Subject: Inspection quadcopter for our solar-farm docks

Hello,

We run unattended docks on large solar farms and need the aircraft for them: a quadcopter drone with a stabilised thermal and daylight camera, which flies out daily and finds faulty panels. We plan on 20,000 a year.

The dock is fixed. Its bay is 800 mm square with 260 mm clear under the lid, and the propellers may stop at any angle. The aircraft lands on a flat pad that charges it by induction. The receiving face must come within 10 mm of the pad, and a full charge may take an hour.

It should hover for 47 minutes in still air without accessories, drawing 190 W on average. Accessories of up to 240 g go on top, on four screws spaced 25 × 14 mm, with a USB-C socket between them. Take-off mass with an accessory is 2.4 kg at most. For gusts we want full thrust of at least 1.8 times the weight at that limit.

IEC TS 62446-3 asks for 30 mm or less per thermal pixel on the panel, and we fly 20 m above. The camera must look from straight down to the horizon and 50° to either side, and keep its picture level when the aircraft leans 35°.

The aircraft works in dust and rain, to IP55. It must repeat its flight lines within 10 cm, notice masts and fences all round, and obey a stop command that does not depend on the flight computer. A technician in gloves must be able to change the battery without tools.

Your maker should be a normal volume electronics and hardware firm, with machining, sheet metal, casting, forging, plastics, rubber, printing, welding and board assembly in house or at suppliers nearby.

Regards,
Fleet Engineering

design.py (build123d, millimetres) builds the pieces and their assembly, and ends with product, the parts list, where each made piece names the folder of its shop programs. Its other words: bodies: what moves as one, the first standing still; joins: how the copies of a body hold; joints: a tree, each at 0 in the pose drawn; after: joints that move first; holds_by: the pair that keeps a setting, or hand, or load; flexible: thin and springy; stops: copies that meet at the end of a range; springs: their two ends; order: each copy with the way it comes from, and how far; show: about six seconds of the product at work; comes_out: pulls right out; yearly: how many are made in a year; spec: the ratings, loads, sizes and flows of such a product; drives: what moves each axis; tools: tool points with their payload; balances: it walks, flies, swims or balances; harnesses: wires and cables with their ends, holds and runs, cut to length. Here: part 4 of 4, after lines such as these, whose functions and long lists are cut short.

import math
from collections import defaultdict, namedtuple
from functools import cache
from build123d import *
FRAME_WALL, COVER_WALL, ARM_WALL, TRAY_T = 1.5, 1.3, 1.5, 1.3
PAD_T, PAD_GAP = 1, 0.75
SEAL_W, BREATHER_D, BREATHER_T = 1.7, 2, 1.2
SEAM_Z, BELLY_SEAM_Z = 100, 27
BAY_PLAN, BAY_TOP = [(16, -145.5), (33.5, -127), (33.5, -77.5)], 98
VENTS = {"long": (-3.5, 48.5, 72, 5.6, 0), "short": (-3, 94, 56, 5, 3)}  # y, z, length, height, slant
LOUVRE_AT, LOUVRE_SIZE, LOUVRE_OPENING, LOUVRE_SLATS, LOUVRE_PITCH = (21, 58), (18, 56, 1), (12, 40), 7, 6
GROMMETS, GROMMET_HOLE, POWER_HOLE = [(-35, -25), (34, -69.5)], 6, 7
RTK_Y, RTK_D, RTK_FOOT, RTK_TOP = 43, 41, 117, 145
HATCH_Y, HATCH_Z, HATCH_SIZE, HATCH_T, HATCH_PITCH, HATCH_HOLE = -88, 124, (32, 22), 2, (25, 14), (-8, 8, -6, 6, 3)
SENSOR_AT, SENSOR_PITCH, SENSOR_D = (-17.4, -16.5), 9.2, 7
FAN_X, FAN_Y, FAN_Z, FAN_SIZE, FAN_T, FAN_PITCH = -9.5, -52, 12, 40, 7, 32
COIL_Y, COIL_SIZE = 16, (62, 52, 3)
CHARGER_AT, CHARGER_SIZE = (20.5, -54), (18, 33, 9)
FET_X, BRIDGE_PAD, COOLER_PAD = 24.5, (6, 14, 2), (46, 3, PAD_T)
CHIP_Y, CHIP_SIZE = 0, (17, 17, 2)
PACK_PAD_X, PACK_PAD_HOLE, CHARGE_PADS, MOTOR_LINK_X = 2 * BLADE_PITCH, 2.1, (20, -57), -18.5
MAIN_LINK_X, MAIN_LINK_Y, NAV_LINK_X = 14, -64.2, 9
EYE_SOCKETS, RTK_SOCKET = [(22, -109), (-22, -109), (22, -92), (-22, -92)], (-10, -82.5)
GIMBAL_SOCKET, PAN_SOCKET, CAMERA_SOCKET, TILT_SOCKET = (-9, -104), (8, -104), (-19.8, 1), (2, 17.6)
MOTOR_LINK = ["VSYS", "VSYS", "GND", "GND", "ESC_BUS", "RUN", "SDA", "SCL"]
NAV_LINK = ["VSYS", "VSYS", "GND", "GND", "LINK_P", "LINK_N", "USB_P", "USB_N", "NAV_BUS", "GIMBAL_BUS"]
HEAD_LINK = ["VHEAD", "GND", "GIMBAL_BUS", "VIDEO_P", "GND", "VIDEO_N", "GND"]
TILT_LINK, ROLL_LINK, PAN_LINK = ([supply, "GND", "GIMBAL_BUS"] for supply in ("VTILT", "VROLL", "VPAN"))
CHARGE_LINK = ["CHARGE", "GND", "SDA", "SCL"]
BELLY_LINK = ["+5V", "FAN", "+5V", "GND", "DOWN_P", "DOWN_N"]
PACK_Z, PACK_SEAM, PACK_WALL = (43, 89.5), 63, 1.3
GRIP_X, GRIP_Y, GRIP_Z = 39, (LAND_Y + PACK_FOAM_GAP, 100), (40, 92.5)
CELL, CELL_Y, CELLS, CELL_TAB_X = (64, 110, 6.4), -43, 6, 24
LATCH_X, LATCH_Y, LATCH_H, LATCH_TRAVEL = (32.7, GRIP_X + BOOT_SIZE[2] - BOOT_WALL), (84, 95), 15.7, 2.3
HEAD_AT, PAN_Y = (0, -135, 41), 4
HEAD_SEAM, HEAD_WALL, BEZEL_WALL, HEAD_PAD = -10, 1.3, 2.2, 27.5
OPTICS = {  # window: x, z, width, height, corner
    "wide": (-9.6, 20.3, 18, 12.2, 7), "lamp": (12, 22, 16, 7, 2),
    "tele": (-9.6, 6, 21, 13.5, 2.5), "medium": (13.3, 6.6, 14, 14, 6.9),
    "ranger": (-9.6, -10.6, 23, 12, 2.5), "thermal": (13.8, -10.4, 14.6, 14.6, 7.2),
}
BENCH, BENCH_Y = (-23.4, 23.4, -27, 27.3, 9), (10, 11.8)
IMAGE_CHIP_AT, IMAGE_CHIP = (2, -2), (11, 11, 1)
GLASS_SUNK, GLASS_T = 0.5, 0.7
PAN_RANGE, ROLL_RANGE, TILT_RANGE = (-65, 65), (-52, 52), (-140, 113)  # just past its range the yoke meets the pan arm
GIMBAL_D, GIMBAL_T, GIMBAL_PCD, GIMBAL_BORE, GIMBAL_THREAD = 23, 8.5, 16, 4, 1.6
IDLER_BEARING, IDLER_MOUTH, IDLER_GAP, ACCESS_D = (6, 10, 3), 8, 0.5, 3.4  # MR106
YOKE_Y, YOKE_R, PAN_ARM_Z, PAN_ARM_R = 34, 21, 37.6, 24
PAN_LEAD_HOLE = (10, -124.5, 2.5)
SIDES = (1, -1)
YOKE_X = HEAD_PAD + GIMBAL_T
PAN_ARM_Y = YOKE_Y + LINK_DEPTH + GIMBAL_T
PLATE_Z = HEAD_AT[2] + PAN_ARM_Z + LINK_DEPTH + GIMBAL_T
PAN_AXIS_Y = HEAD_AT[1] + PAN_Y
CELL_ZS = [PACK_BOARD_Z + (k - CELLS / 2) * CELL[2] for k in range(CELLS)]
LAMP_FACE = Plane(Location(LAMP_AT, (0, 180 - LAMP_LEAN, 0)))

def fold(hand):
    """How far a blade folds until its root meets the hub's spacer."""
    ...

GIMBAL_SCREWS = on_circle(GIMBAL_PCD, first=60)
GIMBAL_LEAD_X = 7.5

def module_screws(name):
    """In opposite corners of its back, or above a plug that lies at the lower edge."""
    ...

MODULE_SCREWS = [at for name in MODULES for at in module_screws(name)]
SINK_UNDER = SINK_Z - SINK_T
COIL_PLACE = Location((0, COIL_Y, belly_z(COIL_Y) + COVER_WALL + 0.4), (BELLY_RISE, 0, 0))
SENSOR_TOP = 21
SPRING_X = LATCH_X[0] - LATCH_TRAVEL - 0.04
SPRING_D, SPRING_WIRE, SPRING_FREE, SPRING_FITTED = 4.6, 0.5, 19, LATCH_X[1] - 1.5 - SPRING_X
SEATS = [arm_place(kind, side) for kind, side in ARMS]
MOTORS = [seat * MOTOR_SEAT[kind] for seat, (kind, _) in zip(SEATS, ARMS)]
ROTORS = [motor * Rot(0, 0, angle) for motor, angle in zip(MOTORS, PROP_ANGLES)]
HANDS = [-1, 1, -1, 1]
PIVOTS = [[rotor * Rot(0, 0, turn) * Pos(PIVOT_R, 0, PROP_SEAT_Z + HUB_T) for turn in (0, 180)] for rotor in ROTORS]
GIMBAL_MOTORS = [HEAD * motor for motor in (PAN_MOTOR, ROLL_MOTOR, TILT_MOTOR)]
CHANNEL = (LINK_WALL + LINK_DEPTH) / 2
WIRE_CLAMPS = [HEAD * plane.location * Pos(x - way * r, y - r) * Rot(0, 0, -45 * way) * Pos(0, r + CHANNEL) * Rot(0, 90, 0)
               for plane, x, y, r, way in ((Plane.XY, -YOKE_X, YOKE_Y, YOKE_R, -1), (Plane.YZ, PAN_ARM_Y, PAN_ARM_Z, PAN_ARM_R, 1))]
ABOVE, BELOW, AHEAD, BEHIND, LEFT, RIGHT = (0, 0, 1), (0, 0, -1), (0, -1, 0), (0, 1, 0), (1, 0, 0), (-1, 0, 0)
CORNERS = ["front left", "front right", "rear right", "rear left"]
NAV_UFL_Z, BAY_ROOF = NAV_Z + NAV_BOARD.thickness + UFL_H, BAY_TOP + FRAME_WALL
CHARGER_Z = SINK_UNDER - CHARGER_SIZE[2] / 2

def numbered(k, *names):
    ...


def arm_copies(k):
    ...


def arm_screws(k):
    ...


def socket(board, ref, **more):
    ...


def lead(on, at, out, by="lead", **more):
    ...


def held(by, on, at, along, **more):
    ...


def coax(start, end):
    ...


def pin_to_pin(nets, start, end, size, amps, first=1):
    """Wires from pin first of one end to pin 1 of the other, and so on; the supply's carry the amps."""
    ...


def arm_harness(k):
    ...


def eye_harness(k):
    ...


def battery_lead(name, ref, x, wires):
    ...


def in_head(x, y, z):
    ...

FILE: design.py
def servo_lead(k):
    place = GIMBAL_MOTORS[k - 1] * Pos(GIMBAL_LEAD_X, 0, 0)
    return lead(f"Gimbal motor base-{k}", place.position, -place.z_axis.direction, row=tuple(place.y_axis.direction), pitch=0.7)


ARM_CUTS = {"front": (37, 60, 95, 30, 65, 55), "rear": (37, 60, 98, 32, 62, 60)}  # free lengths: motor, lamp, channel, antenna, lug, phases
EYE_CUTS = [(24, 25), (70, 95)]  # to the tape, and on to sockets X1 to X4
HARNESSES = [
    *[arm_harness(k) for k in range(1, 5)],
    *[eye_harness(k) for k in range(1, 5)],
    battery_lead("Battery plus", "J1", PACK_PAD_X, pin_to_pin(["VBAT"] * 2, "socket", "board", "AWG14 PTFE", 9)),
    battery_lead("Battery minus", "J2", -PACK_PAD_X, pin_to_pin(["GND"] * 2, "socket", "board", "AWG14 PTFE", 9)),

    battery_lead("Battery data", "J3", 0, pin_to_pin(["SDA", "SCL"], "socket", "board", "AWG30 silicone", 0)),
    {"name": "Motor link", "after": "Sink screw-4",
     "ends": {"motor": socket("Motor", "J5", after="Motor board screw-5"), "main": socket("Main", "J1")},
     "runs": [["motor", 65, (MOTOR_LINK_X, -70, 92), (-MAIN_LINK_X, -68, 60), "main"]], "wires": pin_to_pin(MOTOR_LINK, "motor", "main", "AWG30 silicone", 0.72)},
    {"name": "Navigation link", "after": "Sink screw-4",
     "ends": {"nav": socket("Navigation", "J1", after="Navigation board screw-4"), "main": socket("Main", "J2")},
     "runs": [{"via": ["nav", 80, (MAIN_LINK_X - 1, -68, 98), (MAIN_LINK_X, -68, 60), "main"], "cover": "twisted"}], "wires": pin_to_pin(NAV_LINK, "nav", "main", "AWG30 silicone", 0.47)},
    {"name": "RTK lead", "after": "Fisheye gasket-4",
     "ends": {"antenna": lead("RTK antenna-1", (0, RTK_Y, RTK_FOOT), BELOW), "receiver": lead("Navigation board-1", (*RTK_SOCKET, NAV_UFL_Z), ABOVE, "U.FL", exit=BEHIND, row=LEFT)},
     "runs": [["antenna", 150, (-2, RTK_Y - 8, 105), (-13, -10, 107), (-8, -50, 110), "receiver"]], "cables": [coax("antenna", "receiver")]},
    {"name": "Belly", "after": "Sink screw-4",
     "ends": {"main": socket("Main", "J3", fitted_in_place=True), "fan": lead("Fan frame-1", (FAN_X - FAN_SIZE / 2 + 3, FAN_Y + FAN_SIZE / 2, FAN_Z + FAN_T - 1.5), BEHIND, row=LEFT, pitch=0.9),
              "sensor": lead("Belly sensor-1", (SENSOR_AT[0] - 2, SENSOR_AT[1] - 5.5, SENSOR_TOP - 3), AHEAD, "JST SH 4", row=LEFT, fitted_in_place=True)},
     "holds": {"seal": held("glue", "Grommet-1", (*GROMMETS[0], BELLY_SEAM_Z), ABOVE)},
     "runs": [["fan", 16, "seal"], {"via": ["sensor", 25, (-26, -28, 16), "seal"], "cover": "twisted"}, ["seal", 11, "main"]],
     "wires": pin_to_pin(BELLY_LINK[:2], "main", "fan", "AWG30 silicone", 0.14) + pin_to_pin(BELLY_LINK[2:], "main", "sensor", "AWG30 silicone", 0.2, 3)},
    {"name": "Coil", "after": "Charging coil-1",
     "ends": {"coil": lead("Charging coil-1", (COIL_PLACE * Pos(COIL_SIZE[0] / 2 - 1.2, -16, COIL_SIZE[2] / 2)).position, AHEAD, row=LEFT, pitch=0.8),
              "charger": lead("Charger-1", (CHARGER_AT[0] + 5.5, CHARGER_AT[1] + CHARGER_SIZE[1] / 2, CHARGER_Z), (0.5, 1, 0), "solder", row=LEFT, pitch=1.8)},
     "runs": [["coil", 39, (31.3, -22, 18.5), "charger"]],
     "wires": [[net, f"coil.{n}", f"charger.{n}", size, amps] for n, (net, size, amps) in enumerate(
         (("COIL_A", "AWG14 PTFE white", 11), ("COIL_B", "AWG14 PTFE blue", 11), ("NTC_A", "AWG32 PTFE white", 0.01), ("NTC_B", "AWG32 PTFE blue", 0.01)), 1)]},
    {"name": "Charging", "after": "Sink screw-4",
     "ends": {"charger": lead("Charger-1", (CHARGER_AT[0] + 3, CHARGER_AT[1] - 6, SINK_UNDER - CHARGER_SIZE[2]), (1, 0, -0.5), "solder", row=BEHIND, pitch=2.4),
              "board": socket("Motor", "J4", out=ABOVE, after="Motor board screw-5")},
     "holds": {"seal": held("glue", "Power grommet-1", (*GROMMETS[1], BELLY_SEAM_Z), ABOVE)},
     "runs": [["charger", 25, "seal", 105, (29, -70, 60), (CHARGE_PADS[0] + 4, -69, 92), (CHARGE_PADS[0] + 1, -64, 108), "board"]],
     "wires": pin_to_pin(CHARGE_LINK, "charger", "board", "AWG14 PTFE", 10)[:2] + pin_to_pin(CHARGE_LINK, "charger", "board", "AWG30 PTFE", 0)[2:]},
    {"name": "Gimbal", "after": "Link screw-6",
     "ends": {"head": socket("Camera", "J1", fitted_in_place=True), "roll": servo_lead(2), "nav": socket("Navigation", "J2", fitted_in_place=True, after="Navigation board screw-4")},
     "holds": {**{name: {"by": f"Wire clamp-{k}", "at": tuple(clamp.position), "along": tuple(clamp.z_axis.direction)} for k, name, clamp in zip((1, 2), ("yoke", "arm"), WIRE_CLAMPS)},
               "seal": {"by": "Gimbal grommet-1", "at": (0, PAN_AXIS_Y, BAY_TOP + FRAME_WALL / 2), "along": ABOVE, "after": "@gimbal"}},  # silicone fills all three between the wires
     "runs": [["head", 65, in_head(-HEAD_PAD, 0, 0), in_head(2 - YOKE_X, 0, 0), in_head(-YOKE_X - CHANNEL, 8, 0),
               "yoke", 85, in_head(-9, YOKE_Y + CHANNEL, 0), in_head(0, PAN_ARM_Y - 4, 0), in_head(0, PAN_ARM_Y + CHANNEL, 9), "arm"],
              ["roll", 31, in_head(0, PAN_ARM_Y + CHANNEL, 13), "arm"],
              ["arm", 62, in_head(0, PAN_Y + 9, PAN_ARM_Z + CHANNEL), (0, PAN_AXIS_Y, PLATE_Z - 4), "seal", 40, (-5, -118, 112), (GIMBAL_SOCKET[0], -108, 116), "nav"]],
     "wires": pin_to_pin(HEAD_LINK[:3], "nav", "head", "AWG30 PTFE", 0.55) + pin_to_pin(ROLL_LINK, "nav", "roll", "AWG32 PTFE", 0.15, len(HEAD_LINK) + 1),
     "cables": [{"kind": "micro coax 50 ohm", "d": 0.4, "from": "nav", "to": "head", "cores": [[HEAD_LINK[n - 1], str(n), str(n), "white", 0.01], ["GND", str(n + 1), str(n + 1), "black", 0.01]]} for n in (4, 6)]},
    {"name": "Pan motor", "after": "Navigation board screw-4",
     "ends": {"motor": servo_lead(1), "nav": socket("Navigation", "J3", fitted_in_place=True)},
     "holds": {"seal": held("glue", "Centre frame-1", (*PAN_LEAD_HOLE[:2], BAY_ROOF), ABOVE)},
     "runs": [["motor", 19, (5, -120, 95.8), "seal", 34, (9, -118, 111), (PAN_SOCKET[0], -108, 115), "nav"]], "wires": pin_to_pin(PAN_LINK, "nav", "motor", "AWG32 PTFE", 0.15)},
    {"name": "Tilt motor", "after": "Optical frame screw-3",
     "ends": {"motor": servo_lead(3), "board": socket("Camera", "J2", fitted_in_place=True)},
     "runs": [["motor", 50, in_head(22.5, 4, 3), in_head(21, 1, 15), in_head(8, 1, 15), "board"]], "wires": pin_to_pin(TILT_LINK, "board", "motor", "AWG32 PTFE", 0.15)},
    {"name": "Power key", "after": "Power key-1",
     "ends": {"key": lead("Power key-1", (0, GRIP_Y[1] - 5, PACK_SEAM), AHEAD, row=LEFT, pitch=2), "board": socket("Battery", "J2", out=(-1, 0.3, 0))},
     "holds": {name: held("tape", f"Cell-{CELLS}", (-CELL[0] / 2 - 0.6, CELL_Y + y, CELL_ZS[-1] + 2), AHEAD) for name, y in (("rear tape", CELL[1] - 7), ("front tape", 9))},  # beside the stack, where it doesn't swell
     "runs": [["key", 60, (-14, 87, 72), (-25, 72, 80), "rear tape", 95, "front tape", 30, (-27, CELL_Y - 1.4, 84.5), "board"]], "wires": pin_to_pin(["KEY", "WAKE"], "board", "key", "AWG32 PTFE", 0.01)},
]


# ---------------------------------------------------------------- Product

SHELL, GIMBAL_GREY, DARK = "#909396 plastic", "#707376 paint", "#26282a plastic"
OPTICAL_UNITS = ["Wide camera-1", "Infrared lamp-1", "Tele camera-1", "Medium camera-1", "Rangefinder-1", "Thermal camera-1"]
SEAM_GASKETS = ["Nose gasket-1", "Flank gasket-1", "Flank gasket-2", "Tail gasket-1"]
HULL_GROMMETS = ["Grommet-1", "Power grommet-1", "Gimbal grommet-1"]
WINDOWS = [f"{name.capitalize()} window-1" for name in OPTICS]


def copies(name, count, lot=1):
    """The copies of a piece in the given lot of count."""
    return [f"{name}-{k + 1}" for k in range((lot - 1) * count, lot * count)]


def made(material, finish, *names):
    return {name: {"folder": name.lower().replace(" ", "_"), "material": material, "finish": finish} for name in names}


def bought(name, material, finish, grams, **more):
    return {"bought": name, "material": material, "finish": finish, "grams": grams, **more}


def screws(size, *names):
    return {f"{name} screw": {"bought": size, "material": "stainless steel 304", "finish": "blackened steel"} for name in names}


def put(what, way=None, travel=40):
    return {"put": [what] if isinstance(what, str) else what, **({"from": tuple(way), "travel": travel} if way else {})}


def group(name, steps, way, travel):
    return [{"group": name, "steps": steps}, put("@" + name, way, travel)]


def handed(k, name, count=2):
    """Rotor k's copies of a piece that comes in two hands."""
    return copies(f"{'Clockwise' if HANDS[k - 1] < 0 else 'Anticlockwise'} {name}", count, (k + 1) // 2)


def blades(k):
    return handed(k, "blade")


def optical_unit(name, what, material, grams):
    threads = [{"male": False, "d": GIMBAL_THREAD, "pitch": 0.35, "from": (x, BENCH_Y[0], z), "to": (x, BENCH_Y[0] - 3, z)} for x, z in module_screws(name)]
    return bought(f"{what}, with floating board-to-board plug and socket", material, "black plastic", grams, threads=threads)


def gimbal_fixed(k):
    return numbered(k, "Gimbal motor base", "Gimbal encoder", "Gimbal stator", "Gimbal winding") + copies("Gimbal bearing", 2, k)


def gimbal_turning(k):
    return numbered(k, "Gimbal rotor", "Gimbal magnets")


def gimbal_threads(z0, z1):
    return [{"male": False, "d": GIMBAL_THREAD, "pitch": 0.35, "from": (x, y, z0), "to": (x, y, z1)} for x, y in GIMBAL_SCREWS]


def arm_joins(k):
    shell, cover, lens, seal = arm_copies(k)
    base, shaft, can, bell = numbered(k, "Motor base", "Motor shaft", "Rotor can") + handed(k, "bell", 1)
    return [[cover, shell, "glue"], [lens, cover, "glue"], [f"Lamp board-{k}", cover, "glue"], [f"Radio antenna-{k}", shell, "glue"], [f"Breather-{k}", shell, "press"], [seal, shell, "glue"],
            [f"Stator-{k}", base, "glue"], [f"Lead bush-{k}", base, "press"], [shaft, bell, "press"], [can, bell, "press"], [f"Magnet ring-{k}", can, "glue"], [f"Shaft clip-{k}", shaft, "snap"],
            [base, shell, "glue"],  # a film of sealant on the seat; the screws carry the motor
            *[[limiter, shell, "press"] for limiter in copies("Motor limiter", 3, k)],
            *[[ring, base, "glue"] for ring in copies("Bearing outer ring", 2, k)],
            *[[ring, shaft, "press"] for ring in copies("Bearing inner ring", 2, k)]]  # a push fit between bell and clip


def arm_steps(k):
    shell, cover, lens, seal = arm_copies(k)
    lamp, up, outward = (SEATS[k - 1] * LAMP_FACE.location).z_axis.direction, MOTORS[k - 1].z_axis.direction, SEATS[k - 1].x_axis.direction
    lower, upper = (numbered(n, "Bearing outer ring", "Bearing inner ring") for n in (2 * k - 1, 2 * k))
    # Each bearing is pressed onto the shaft by its inner ring, with the bell on the anvil; the outer rings slide into the base
    rotor = [put(handed(k, "bell", 1)), put(f"Motor shaft-{k}", -up), put(upper, -up), put(f"Rotor can-{k}", -up), put(f"Magnet ring-{k}", -up)]
    stator = [put(f"Motor base-{k}"), put(f"Lead bush-{k}", -up), put(numbered(k, "Stator", "Winding"), up)]
    motor = [*rotor, *group(f"stator {k}", stator, -up, 30), put(lower, -up), put(f"Shim-{k}", -up), put(f"Shaft clip-{k}", -ROTORS[k - 1].x_axis.direction)]
    lid = [put(cover), put(f"Lamp board-{k}", ABOVE), put(lens, lamp)]
    steps = [put(shell), put(f"Breather-{k}", outward), put(f"Radio antenna-{k}", BELOW), put(copies("Motor limiter", 3, k), -up), *group(f"motor {k}", motor, up, 20), put(copies("Motor screw", 3, k), -up),
             *group(f"arm cover {k}", lid, BELOW, 40), put(copies("Arm cover screw", 3, k), BELOW), put(seal, -outward)]
    return [*group(f"arm {k}", steps, ABOVE, 40), put(arm_screws(k), BELOW)]


def propeller_steps(k):
    (lower, upper), up = handed(k, "hub half"), MOTORS[k - 1].z_axis.direction
    steps = [put(lower), put(copies("Blade pin", 2, k), up), put(blades(k), up), put(copies("Blade washer", 2, k), up), put(upper, up), put(copies("Hub limiter", 2, k), up)]
    return [*group(f"propeller {k}", steps, up, 30), put(copies("Propeller screw", 2, k), up)]


OPTICS_STEPS = [
    put("Optical frame-1"), put(OPTICAL_UNITS, AHEAD), put(copies("Module screw", len(MODULE_SCREWS)), BEHIND),
    *group("camera board", [put("Camera board-1"), put("Image processor-1", BEHIND), put("Head thermal pad-1", BEHIND)], BEHIND, 20), put(copies("Camera board screw", 3), BEHIND),
]
HEAD_STEPS = [
    put("Camera housing-1"), put(gimbal_fixed(3) + gimbal_turning(3), LEFT), put(copies("Tilt motor screw", 3), RIGHT, 70),
    put(copies("Head breather", 3), RIGHT), put(["Idler outer ring-1", "Idler inner ring-1"], RIGHT), put("Idler-1", RIGHT),
    *group("optics", OPTICS_STEPS, AHEAD, 50), put(copies("Optical frame screw", 3), AHEAD),
]
YOKE_STEPS = [
    put("Roll yoke-1"), put("Wire clamp-1", (-1, 1, 0)), put(gimbal_fixed(2) + gimbal_turning(2), BEHIND), put(copies("Hub screw", 3, 2), AHEAD),
    *group("head", HEAD_STEPS, AHEAD, 60), put("Axis bush-1", LEFT), put("Axis bush-2", RIGHT), put(copies("Link screw", 3, 3), LEFT), put(copies("Link screw", 3, 4), RIGHT),
]
GIMBAL_STEPS = [
    put("Pan arm-1"), put("Wire clamp-2", (0, 1, 1)), put(gimbal_fixed(1) + gimbal_turning(1), ABOVE), put(copies("Hub screw", 3), BELOW),
    *group("plate", [put("Gimbal plate-1"), put(copies("Stop screw", 2), ABOVE), put(copies("Stop nut", 2), BELOW)], ABOVE, 40), put(copies("Link screw", 3), ABOVE), put(copies("Damper", 3), ABOVE),
    *group("yoke", YOKE_STEPS, AHEAD, 90), put(copies("Link screw", 3, 2), BEHIND),
    put("Yoke cover-1", LEFT), put("Yoke cover-2", RIGHT), put("Pan arm cover-1", BEHIND),
    put("Bezel gasket-1", AHEAD), *group("bezel", [put("Camera bezel-1"), put(WINDOWS, AHEAD)], AHEAD, 50), put(copies("Bezel screw", 3), BEHIND, 14),
]
CORE_STEPS = [
    put("Heat sink-1"), put("Thermal pad-1", ABOVE), *group("processor board", [put("Main board-1"), put("Processor-1", BELOW)], ABOVE, 30),
    put(copies("Main board screw", 4), ABOVE), put("Sink gasket-1", ABOVE),
    put(["Fan frame-1", "Fan rotor-1"], BELOW), put(copies("Fan screw", 2), BELOW), put("Belly sensor-1", BELOW), put("Charger-1", BELOW), put("Charging coil-1", BELOW),
]
TOP_STEPS = [put("Top cover-1"), put("RTK antenna-1", ABOVE), put("RTK cap-1", ABOVE), put("Beacon lens-1", ABOVE), put("Hatch gasket-1", ABOVE), put("Hatch-1", ABOVE), put(copies("Hatch screw", 4), ABOVE)]
STACK_STEPS = [put("Cell-1"), *[put(cell, ABOVE) for cell in copies("Cell", CELLS)[1:]], put("Cell end pad-1", BEHIND),
               *group("battery board", [put("Battery board-1"), put("Battery plug-1", AHEAD)], AHEAD, 20)]
BATTERY_STEPS = [
    put("Battery tray-1"), put("Cell cushion-1", ABOVE), *group("cell stack", STACK_STEPS, ABOVE, 50), put("Cell cushion-2", ABOVE), put("Power key-1", ABOVE),
    *[step for k in (1, 2) for step in group(f"latch {k}", [put(f"Battery latch-{k}"), put(f"Latch spring-{k}", (RIGHT, LEFT)[k - 1])], ABOVE, 40)],
    put("Battery lid-1", ABOVE), put("Latch boot-1", LEFT), put("Latch boot-2", RIGHT),
]

STATOR_UNIT = "wound outrunner stator 2611, 12 slots, 380 rpm/V, 10 A peak"
GIMBAL_UNIT = "hollow-shaft brushless gimbal motor 23 x 8.5 with two ball bearings, Hall encoder and serial-bus driver, 12 V 0.5 A, 30 mN m peak"
FAN_UNIT = "sealed axial fan 40 x 40 x 7 with brushless motor, 5 V 0.7 W"
product = {
    "name": "Dock-based inspection quadcopter",
    "yearly": 20000,
    "pieces": {
        **made("PA6-GF30", SHELL, "Centre frame", "Front arm", "Rear arm", "Front arm cover", "Rear arm cover"),
        **made("PC-ABS", SHELL, "Top cover", "Belly cover", "RTK cap", "Hatch"),
        **made("PA6-GF30", DARK, "Bay floor", "Deck", "Clockwise hub half", "Anticlockwise hub half", "Long grille", "Bay louvre"),
        **made("acetal (POM)", "black plastic", "Axis bush"),
        **made("PA6-GF30", "#44474a plastic", "Clockwise blade", "Anticlockwise blade"),
        **made("PC-ABS", "#707376 plastic", "Pan arm cover", "Yoke cover"),
        **made("PC-ABS V0", SHELL, "Battery tray", "Battery lid"),
        **made("PC-ABS V0", "#4a4d50 plastic", "Battery latch"),
        **made("PC", "clear", "Beacon lens"),
        "Front lamp lens": {"folder": "lamp_lens", "material": "PC", "finish": "#ff1a4b translucent plastic"},
        "Rear lamp lens": {"folder": "lamp_lens", "material": "PC", "finish": "#3a3c3e translucent plastic"},  # the status lamps behind them are red only
        **made("silicone", "#7f9496 rubber", "Port plug"),
        **made("silicone", "black rubber", "Damper", "Wire clamp"),
        **made("rubber EPDM", "#4a4d50 rubber", "Latch boot"),  # 40 Shore A
        **made("foam", "#75787b rubber", *[f"{name} gasket" for name in ("Nose", "Flank", "Tail", "Front root", "Rear root", "Hatch", "Sink", "Battery", "Bezel", "Fisheye")]),  # closed-cell EPDM, self-adhesive
        **made("foam", "black rubber", "Cell cushion", "Cell end pad"),  # soft polyurethane, adhesive on both faces
        **made("aluminium A380", GIMBAL_GREY, "Pan arm", "Roll yoke", "Camera housing", "Camera bezel"),
        **made("aluminium A380", "black paint", "Heat sink", "Flank cooler", "Optical frame"),
        **made("aluminium 5052-H32", "#232527 anodised", "Gimbal plate", "Heat spreader"),
        **made("aluminium 6061-T6", "#232527 anodised", "Motor base", "Clockwise bell", "Anticlockwise bell"),
        **made("aluminium 6061-T6", "#5c5f62 anodised", "Idler"),
        **made("mild steel S235", "#45484b paint", "Rotor can"),
        **made("stainless steel 420", "stainless steel", "Motor shaft"),
        **made("stainless steel 304", "stainless steel", "Latch spring"),
        **made("FR4", "black plastic", "Main board", "Motor board", "Navigation board", "Camera board", "Battery board", "Lamp board"),
        "Stator": bought(STATOR_UNIT, "electrical steel", "steel", 18),
        "Winding": bought(STATOR_UNIT, "copper", "copper", 11),
        "Magnet ring": bought("14 NdFeB arc magnets in a spacer cage, 29 x 26.5 x 11", "NdFeB", "nickel", 7.5),
        "Bearing outer ring": {"bought": "BEARING 684", "material": "stainless steel 420"},
        "Bearing inner ring": {"bought": "BEARING 684", "material": "stainless steel 420"},
        "Lead bush": bought("silicone sleeve 3.5 x 7 x 5", "silicone", "black rubber", 0.17),
        "Shim": bought("shim ring 4 x 5.6 x 0.8", "stainless steel 304", "stainless steel", 0.08),
        "Shaft clip": {"bought": "DIN6799 3.2", "material": "stainless steel 304", "flexible": True},
        "Motor limiter": bought("headed knurled compression limiter for M2.5, 4 x 2", "stainless steel 304", "stainless steel", 0.3),
        "Hub limiter": bought("knurled compression limiter for M2.5, 3.5 x 8.9", "stainless steel 304", "stainless steel", 0.32),
        "Catch washer": bought("large plain washer 2.2 x 9 x 0.8", "stainless steel 304", "blackened steel", 0.38),
        "Sealing washer": bought("EPDM sealing washer 2 x 4 x 0.5, captive on its screw", "rubber EPDM", "black rubber", 0.01),
        "Blade pin": {"bought": "ISO2338 3x7", "material": "stainless steel 304"},
        "Blade washer": bought("PTFE thrust washer 3.2 x 8 x 0.5", "PTFE", "white plastic", 0.05),
        "Stop nut": {"bought": "ISO4032 M2", "material": "stainless steel 304", "finish": "blackened steel"},
        "Gimbal motor base": bought(GIMBAL_UNIT, "aluminium", "#5c5f62 paint", 2.2, threads=gimbal_threads(0, 1.6)),
        "Gimbal encoder": bought(GIMBAL_UNIT, "FR4", "green plastic", 0.6),
        "Gimbal stator": bought(GIMBAL_UNIT, "electrical steel", "steel", 2.1),
        "Gimbal winding": bought(GIMBAL_UNIT, "copper", "copper", 1.4),
        "Gimbal bearing": bought(GIMBAL_UNIT, "stainless steel 420", "steel", 0.3),
        "Gimbal rotor": bought(GIMBAL_UNIT, "aluminium and steel", "#5c5f62 paint", 4, threads=gimbal_threads(GIMBAL_T, 6.5)),
        "Gimbal magnets": bought(GIMBAL_UNIT, "NdFeB", "nickel", 1.3),
        "Idler outer ring": bought("ball bearing MR106 2RS, 6 x 10 x 3", "stainless steel 420", "steel", 0.5),
        "Idler inner ring": bought("ball bearing MR106 2RS, 6 x 10 x 3", "stainless steel 420", "steel", 0.3),
        "Wide camera": optical_unit("wide", "camera module 1/1.3 inch, 48 MP, 82 deg, f/1.7", "glass and plastic", 7),
        "Medium camera": optical_unit("medium", "camera module 1/1.3 inch, 48 MP, 35 deg, f/2.8", "glass and plastic", 12),
        "Tele camera": optical_unit("tele", "folded camera module 1/1.5 inch, 48 MP, 15 deg, f/2.8 by a pupil of 16 x 10.5", "glass and plastic", 17),
        "Thermal camera": optical_unit("thermal", "uncooled VOx thermal core 640 x 512, 45 deg, f/1.0", "aluminium and germanium", 18),
        "Rangefinder": optical_unit("ranger", "laser rangefinder module, 1 to 1800 m", "glass and aluminium", 13),
        "Infrared lamp": optical_unit("lamp", "near-infrared lamp module with driver, 5.7 deg beam, 1 W", "glass and aluminium", 4),
        "Image processor": bought("image processor with its regulators and memory in the package, BGA 11 x 11, 1.2 W", "silicon and epoxy", "black plastic", 0.3),
        **{name[:-2]: bought(f"coated optical window {w} x {h} x {GLASS_T}, cut to shape", "glass", "#12171d paint", 0.4) for name, (_, _, w, h, _) in zip(WINDOWS, OPTICS.values())},
        "Thermal window": bought("germanium window 14.5 x 0.7", "germanium", "#23231f paint", 0.6),
        "Fisheye camera": bought("low-light fisheye camera module with serial video link, 3.3 V 0.3 W", "glass and aluminium", "#12141c paint", 6),
        **{name: bought(f"barbed porous PTFE vent plug for a {d} hole, IP67", "PTFE", "black plastic", 0.01) for name, d in (("Breather", BREATHER_D), ("Head breather", ACCESS_D))},
        "Belly sensor": bought("downward camera, infrared ranging and landing lamp module, 5 V 1 W", "glass and plastic", "black plastic", 5),
        "Charging coil": bought("potted litz receiving coil on ferrite with thermistor, 62 x 52 x 3, 11 A", "copper and ferrite", "copper", 36),
        "Charger": bought("potted wireless charger module: synchronous rectifier, constant current and voltage, over-voltage clamp, thermal foldback, SMBus; 25.2 V 10 A", "aluminium and epoxy", "black plastic", 15),
        "RTK antenna": bought("multi-band GNSS helix antenna 32 x 24 with coax lead", "copper on polyimide", "#b8741a plastic", 16),
        "Radio antenna": bought("printed 2.4 and 5.8 GHz antenna strip 44 x 6", "FR4", "green plastic", 0.6),
        "Processor": bought("vision and flight system in package with power management and memory, 5 V, BGA 17 x 17, 6 W", "silicon and epoxy", "steel", 2),
        **{name: bought(f"thermal pad {w} x {h} x {t}, 6 W/mK", "silicone", "blue rubber", round(w * h * t * 0.003, 1)) for name, (w, h, t) in
           (("Thermal pad", (*CHIP_SIZE[:2], PAD_T)), ("Head thermal pad", (*IMAGE_CHIP[:2], PAD_T)), ("Bridge pad", BRIDGE_PAD), ("Cooler pad", COOLER_PAD))},
        "Fan frame": bought(FAN_UNIT, "PBT", "black plastic", 4.2),
        "Fan rotor": bought(FAN_UNIT, "PBT", "black plastic", 2.8),
        **{f"{kind} membrane": bought(f"self-adhesive hydrophobic vent membrane on nylon fleece {w} x {h}, IP67", "PA6", "black plastic", 0.1) for kind, (w, h) in (("Long", VENTS["long"][2:4]), ("Louvre", LOUVRE_SIZE[:2]))},
        "Grommet": bought("low-profile EPDM grommet, 8 across, bore 4", "rubber EPDM", "black rubber", 0.1),
        "Power grommet": bought("low-profile EPDM grommet, 9 across, bore 5.2", "rubber EPDM", "black rubber", 0.12),
        "Gimbal grommet": bought("low-profile EPDM grommet, 8 across, bore 2", "rubber EPDM", "black rubber", 0.13),
        "Cell": bought("lithium-ion pouch cell 6.4 x 64 x 110, 3.69 V, 6.77 Ah", "lithium-ion pouch", "aluminium", 91),
        "Battery plug": bought("sealed blade plug with two guide pins, 6 ways, 40 A, for a board", "PBT and copper", "black plastic", 4),
        "Battery socket": bought("sealed blade socket, 6 ways, 40 A, with solder cups", "PBT and copper", "black plastic", 6),
        "Power key": bought("sealed push button 9 mm, 30 V 50 mA", "PC", "#4a4d50 plastic", 1),
        "USB socket": bought("sealed upright USB-C socket for a board, 10 high, USB 2.0", "PBT and copper", "steel", 0.7),
        **screws("TAPPING 2x6", "Cover", "Belly", "Floor", "Deck", "Socket", "Motor board", "Navigation board", "Arm cover", "Catch"),
        **screws("TAPPING 2x8", "Hatch", "Sink"),
        **screws("TAPPING 2.5x10", "Arm"),
        # Each machine screw carries a locking patch on its thread
        **screws("ISO7045 M1.6x3", "Link"),
        **screws("ISO7045 M1.6x4", "Tilt motor", "Camera board", "Module"),
        **screws("ISO7045 M1.6x5", "Hub", "Bezel", "Optical frame"),
        **screws("ISO7045 M2x4", "Main board"),
        **screws("ISO7045 M2x10", "Fan"),
        **screws("ISO7045 M2x12", "Stop"),
        **screws("ISO7380 M2.5x6", "Motor"),
        **screws("ISO7380 M2.5x12", "Propeller"),
    },
    "bodies": {
        "airframe": ["Centre frame-1"],
        **{f"{corner} rotor": handed(k, "bell", 1) + handed(k, "hub half") + numbered(k, "Rotor can", "Magnet ring", "Motor shaft", "Shim", "Shaft clip")
           + [c for name in ("Bearing inner ring", "Hub limiter", "Propeller screw", "Blade pin", "Blade washer") for c in copies(name, 2, k)] for k, corner in enumerate(CORNERS, 1)},
        **{f"{corner} blade {n}": [name] for k, corner in enumerate(CORNERS, 1) for n, name in enumerate(blades(k), 1)},
        "pan arm": ["Pan arm-1", "Pan arm cover-1", "Wire clamp-2", *gimbal_turning(1), *gimbal_fixed(2), *copies("Hub screw", 3), *copies("Link screw", 3, 2)],
        "yoke": ["Roll yoke-1", "Wire clamp-1", "Idler-1", "Idler inner ring-1", *copies("Yoke cover", 2), *copies("Axis bush", 2), *gimbal_turning(2), *gimbal_turning(3), *copies("Hub screw", 3, 2), *copies("Link screw", 6, 2)],
        "head": ["Camera housing-1", "Camera bezel-1", "Bezel gasket-1", "Camera board-1", "Idler outer ring-1", *gimbal_fixed(3), *OPTICAL_UNITS, *WINDOWS,
                 *copies("Head breather", 3), *copies("Tilt motor screw", 3), *copies("Camera board screw", 3), *copies("Bezel screw", 3),
                 "Optical frame-1", "Image processor-1", "Head thermal pad-1", *copies("Optical frame screw", 3), *copies("Module screw", len(MODULE_SCREWS))],
        "fan": ["Fan rotor-1"],
        "battery": ["Battery tray-1", "Battery lid-1", "Battery board-1", "Battery plug-1", "Power key-1", "Cell end pad-1", *copies("Cell cushion", 2), *copies("Cell", CELLS), *copies("Latch spring", 2), *copies("Latch boot", 2)],
        "left latch": ["Battery latch-1"],
        "right latch": ["Battery latch-2"],
    },
    "joins": [
        *[join for k in range(1, 5) for join in arm_joins(k)],
        *[[name, "Centre frame-1", "glue"] for name in copies("Long grille", 2) + copies("Long membrane", 2) + copies("Louvre membrane", 2) + copies("Flank cooler", 2) + copies("Fisheye camera", 2) + SEAM_GASKETS + ["Battery gasket-1"]],
        *[[name, "Centre frame-1", "press"] for name in copies("Breather", 2, 3)], *[[name, "Camera housing-1", "press"] for name in copies("Head breather", 3)],
        *[[*numbered(k, *pair), "glue"] for pair in (("Long membrane", "Long grille"), ("Louvre membrane", "Bay louvre"), ("Cooler pad", "Flank cooler")) for k in (1, 2)],
        *[[name, "Heat spreader-1", "glue"] for name in ["Deck-1"] + copies("Bridge pad", 4)],
        *[[limiter, half, "press"] for k in range(1, 5) for limiter in copies("Hub limiter", 2, k) for half in handed(k, "hub half")],
        *[[name, "Deck-1", "glue"] for name in copies("Fisheye camera", 2, 2)],
        *[[name, "Centre frame-1", "snap"] for name in copies("Port plug", 4) + HULL_GROMMETS + copies("Damper", 3)],
        *[[name, "Gimbal plate-1", "snap"] for name in copies("Damper", 3)],
        *[[name, "Top cover-1", "glue"] for name in ("RTK antenna-1", "RTK cap-1", "Beacon lens-1", "Hatch gasket-1")],
        *[[name, "Heat sink-1", "glue"] for name in ("Thermal pad-1", "Sink gasket-1", "Belly sensor-1", "Charging coil-1", "Charger-1")],  # coil and charger with thermal adhesive
        ["Pan arm cover-1", "Pan arm-1", "glue"], *[[name, "Roll yoke-1", "glue"] for name in copies("Yoke cover", 2)],
        ["Wire clamp-1", "Roll yoke-1", "glue"], ["Wire clamp-2", "Pan arm-1", "glue"], ["Processor-1", "Main board-1", "solder"], ["USB socket-1", "Navigation board-1", "solder"],
        ["Image processor-1", "Camera board-1", "solder"], ["Head thermal pad-1", "Image processor-1", "glue"],
        *[[name, "Roll yoke-1", "press"] for name in copies("Axis bush", 2)],
        ["Idler-1", "Roll yoke-1", "glue"], ["Gimbal motor base-3", "Camera housing-1", "glue"],  # a film of sealant on each seat; the screws carry them
        *[[*numbered(k, "Fisheye gasket", "Fisheye camera"), "glue"] for k in range(1, 5)],
        *[[name, "Camera bezel-1", "glue"] for name in WINDOWS],
        *[[name, "Camera housing-1", "glue"] for name in ("Idler outer ring-1", "Bezel gasket-1")],
        ["Idler inner ring-1", "Idler-1", "press"],  # a push fit
        ["Battery lid-1", "Battery tray-1", "weld"], ["Battery plug-1", "Battery board-1", "solder"],
        ["Cell cushion-1", "Battery tray-1", "glue"], ["Cell cushion-1", "Cell-1", "glue"], ["Cell cushion-2", f"Cell-{CELLS}", "glue"], ["Cell end pad-1", "Cell-3", "glue"],
        *[[name, half, "glue"] for name in ["Power key-1", "Battery plug-1"] + copies("Latch boot", 2) for half in ("Battery tray-1", "Battery lid-1")],
        *[[f"Cell-{k + 1}", f"Cell-{k}", "glue"] for k in range(1, CELLS)],
        *[[name, "Battery board-1", "solder"] for name in copies("Cell", CELLS)],
    ],
    "joints": [
        *[{"name": f"{corner} rotor", "type": "hinge", "on": "airframe", "moves": f"{corner} rotor", "at": motor.position, "axis": motor.z_axis.direction * hand} for corner, motor, hand in zip(CORNERS, MOTORS, HANDS)],
        *[{"name": f"{corner} fold {n}", "type": "hinge", "on": f"{corner} rotor", "moves": f"{corner} blade {n}", "at": pivot.position, "axis": pivot.z_axis.direction, "range": [-fold(hand), fold(hand)], "holds_by": "load"}
          for corner, pair, hand in zip(CORNERS, PIVOTS, HANDS) for n, pivot in enumerate(pair, 1)],  # the spin flings the blades out
        {"name": "pan", "type": "hinge", "on": "airframe", "moves": "pan arm", "at": (0, PAN_AXIS_Y, PLATE_Z - GIMBAL_T / 2), "axis": ABOVE, "range": PAN_RANGE},
        {"name": "roll", "type": "hinge", "on": "pan arm", "moves": "yoke", "at": (0, HEAD_AT[1] + PAN_ARM_Y - GIMBAL_T / 2, HEAD_AT[2]), "axis": AHEAD, "range": ROLL_RANGE},
        {"name": "tilt", "type": "hinge", "on": "yoke", "moves": "head", "at": HEAD_AT, "axis": RIGHT, "range": TILT_RANGE},
        {"name": "fan", "type": "hinge", "on": "airframe", "moves": "fan", "at": (FAN_X, FAN_Y, FAN_Z + FAN_T / 2), "axis": ABOVE},
        {"name": "battery", "type": "slide", "on": "airframe", "moves": "battery", "at": (0, 0, PACK_SEAM), "axis": BEHIND, "range": [0, 140], "comes_out": True,
         "after": {"left latch": LATCH_TRAVEL, "right latch": LATCH_TRAVEL}},
        *[{"name": name, "type": "slide", "on": "battery", "moves": name, "at": (side * GRIP_X, sum(LATCH_Y) / 2, PACK_SEAM), "axis": (-side, 0, 0), "range": [0, LATCH_TRAVEL]}
          for name, side in zip(("left latch", "right latch"), SIDES)],
    ],
    "stops": [{"joint": name, "at": at, "between": [f"Battery latch-{k}", "Battery tray-1"]} for k, name in ((1, "left latch"), (2, "right latch")) for at in (0, LATCH_TRAVEL)]
    + [{"joint": "pan", "at": at, "between": ["Pan arm-1", name]} for at, name in zip(PAN_RANGE, copies("Stop screw", 2))]
    + [{"joint": "tilt", "at": at, "between": ["Camera housing-1", "Idler-1"]} for at in TILT_RANGE]
    + [{"joint": f"{corner} fold {n}", "at": side * fold(HANDS[k - 1]), "between": [name, handed(k, "hub half")[0]]} for k, corner in enumerate(CORNERS, 1) for n, name in enumerate(blades(k), 1) for side in SIDES],
    "springs": [{"copy": f"Latch spring-{k}", "from": ["battery", (side * SPRING_X, sum(LATCH_Y) / 2, PACK_SEAM)], "to": [name, (side * (SPRING_X + SPRING_FITTED), sum(LATCH_Y) / 2, PACK_SEAM)]}
                for k, name, side in ((1, "left latch", 1), (2, "right latch", -1))],
    "drives": [
        *[{"joint": f"{corner} rotor", "by": numbered(k, "Stator", "Magnet ring"), "rated": 0.12, "peak": 0.25, "speed": 36000} for k, corner in enumerate(CORNERS, 1)],
        *[{"joint": name, "by": numbered(k, "Gimbal stator", "Gimbal magnets"), "rated": 0.012, "peak": 0.03, "speed": 100} for k, name in enumerate(("pan", "roll", "tilt"), 1)],
        {"joint": "fan", "by": ["Fan frame-1", "Fan rotor-1"], "rated": 0.0002, "peak": 0.0004, "speed": 51000},
    ],
    "tools": [{"on": "Hatch-1", "at": (0, HATCH_Y, HATCH_Z + HATCH_T), "payload_kg": 0.24}],
    "balances": True,
    # VBAT, 22.1 V, 9 A in hover, 18 A without end, 40 A for seconds: battery (fused at 30 A; two AWG14 a pole bear 32) and charger (10 A, fused at 15 A;
    #   AWG14 bears 16) to the motor board. Its four bridges drive the rotor motors (10 A peak each; each trips on its own shunt) and its four
    #   switches the lamps, through the arm harnesses. Battery and charger report to the processor on SDA and SCL.
    # VSYS, 22.1 V, 1.4 A with an accessory, fused at 2 A: motor link to the main board, which makes 5 V and 3.3 V (radio, card, termination controller); navigation
    #   link to the navigation board, which makes 12 V, 5 V for the USB-C socket (limited to 0.5 A) and the flight sensors' own 3.3 V. That also feeds fisheyes and RTK antenna through their coax.
    # 5 V, 1.6 A: processor; fan (switched) and belly sensor through the belly harness.
    # 12 V, 0.9 A, 2 A peak: beacon and gimbal only. The navigation board fuses VHEAD at 1 A (AWG30), VROLL and VPAN at 0.63 A (AWG32), and the
    #   camera board VTILT at 0.63 A. The three gimbal motors' drivers and encoders share GIMBAL_BUS.
    # Stop: the flight termination controller pulls RUN low on the motor link, which cuts the gate drivers' supply; the power key opens the battery's switches.
    "harnesses": HARNESSES,
    "order": [
        put("Centre frame-1"),
        *[put(name, way, 20) for k, way in ((1, LEFT), (2, RIGHT)) for name in numbered(k, "Long membrane", "Long grille")],
        put(copies("Louvre membrane", 2), BELOW, 70), put(copies("Bay louvre", 2), BELOW, 70),
        *[put([f"Port plug-{k}", f"Port plug-{k + 2}"], way) for k, way in ((1, LEFT), (2, RIGHT))],
        put(HULL_GROMMETS, ABOVE, 80), put(copies("Breather", 2, 3), AHEAD, 20), put("Battery gasket-1", BEHIND),
        *group("core", CORE_STEPS, BELOW, 40), put(copies("Sink screw", 4), BELOW),
        *[step for k in range(1, 5) for step in arm_steps(k)],
        put("Bay floor-1", ABOVE, 70), put(copies("Floor screw", 5), ABOVE, 70), put("Battery socket-1", ABOVE, 50), put(copies("Socket screw", 2), ABOVE, 50),
        put("Deck-1", ABOVE), put(copies("Deck screw", 4), ABOVE), put("Heat spreader-1", ABOVE), put(copies("Bridge pad", 4), ABOVE),
        *[step for k, way, back in ((1, LEFT, RIGHT), (2, RIGHT, LEFT)) for step in group(f"cooler {k}", [put(f"Flank cooler-{k}"), put(f"Cooler pad-{k}", back)], way, 20)],
        put("Motor board-1", ABOVE), put(copies("Motor board screw", 5), ABOVE),
        *group("gimbal", GIMBAL_STEPS, BELOW, 110), put(copies("Catch washer", 2), BELOW, 4), put(copies("Catch screw", 2), BELOW, 8),
        *group("navigation board", [put("Navigation board-1"), put("USB socket-1", ABOVE)], ABOVE, 40), put(copies("Navigation board screw", 4), ABOVE), put(copies("Fisheye camera", 4), ABOVE), put(copies("Fisheye gasket", 4), ABOVE),
        put(SEAM_GASKETS, ABOVE), *group("top", TOP_STEPS, ABOVE, 40), put(copies("Cover screw", 4), BELOW), put(copies("Sealing washer", 4), ABOVE), put(copies("Cover screw", 4, 2), ABOVE),
        put("Belly cover-1", BELOW), put(copies("Belly screw", 6), BELOW),
        *[step for k in range(1, 5) for step in propeller_steps(k)],
        *group("battery", BATTERY_STEPS, BEHIND, 150),
    ],
    "show": [
        {"move": {**{f"{corner} rotor": 1800 * n for corner in CORNERS}, "fan": 1800 * n, **look}, "seconds": 1.5, "steady": True}
        for n, look in enumerate(({"tilt": -90}, {"tilt": -45, "pan": 50, "roll": 20}, {"tilt": -30, "pan": -50, "roll": -35}, {"tilt": 60, "pan": 0, "roll": 0}, {"tilt": 0}), 1)
    ],
    "spec": {"grams": 1850, "volts": 22.1, "watts": 190, "run_hours": 0.78, "ip": 55,
             "loads": [{"on": name, "newtons": 11, "way": ABOVE} for name in copies("Motor base", 4)]},
}
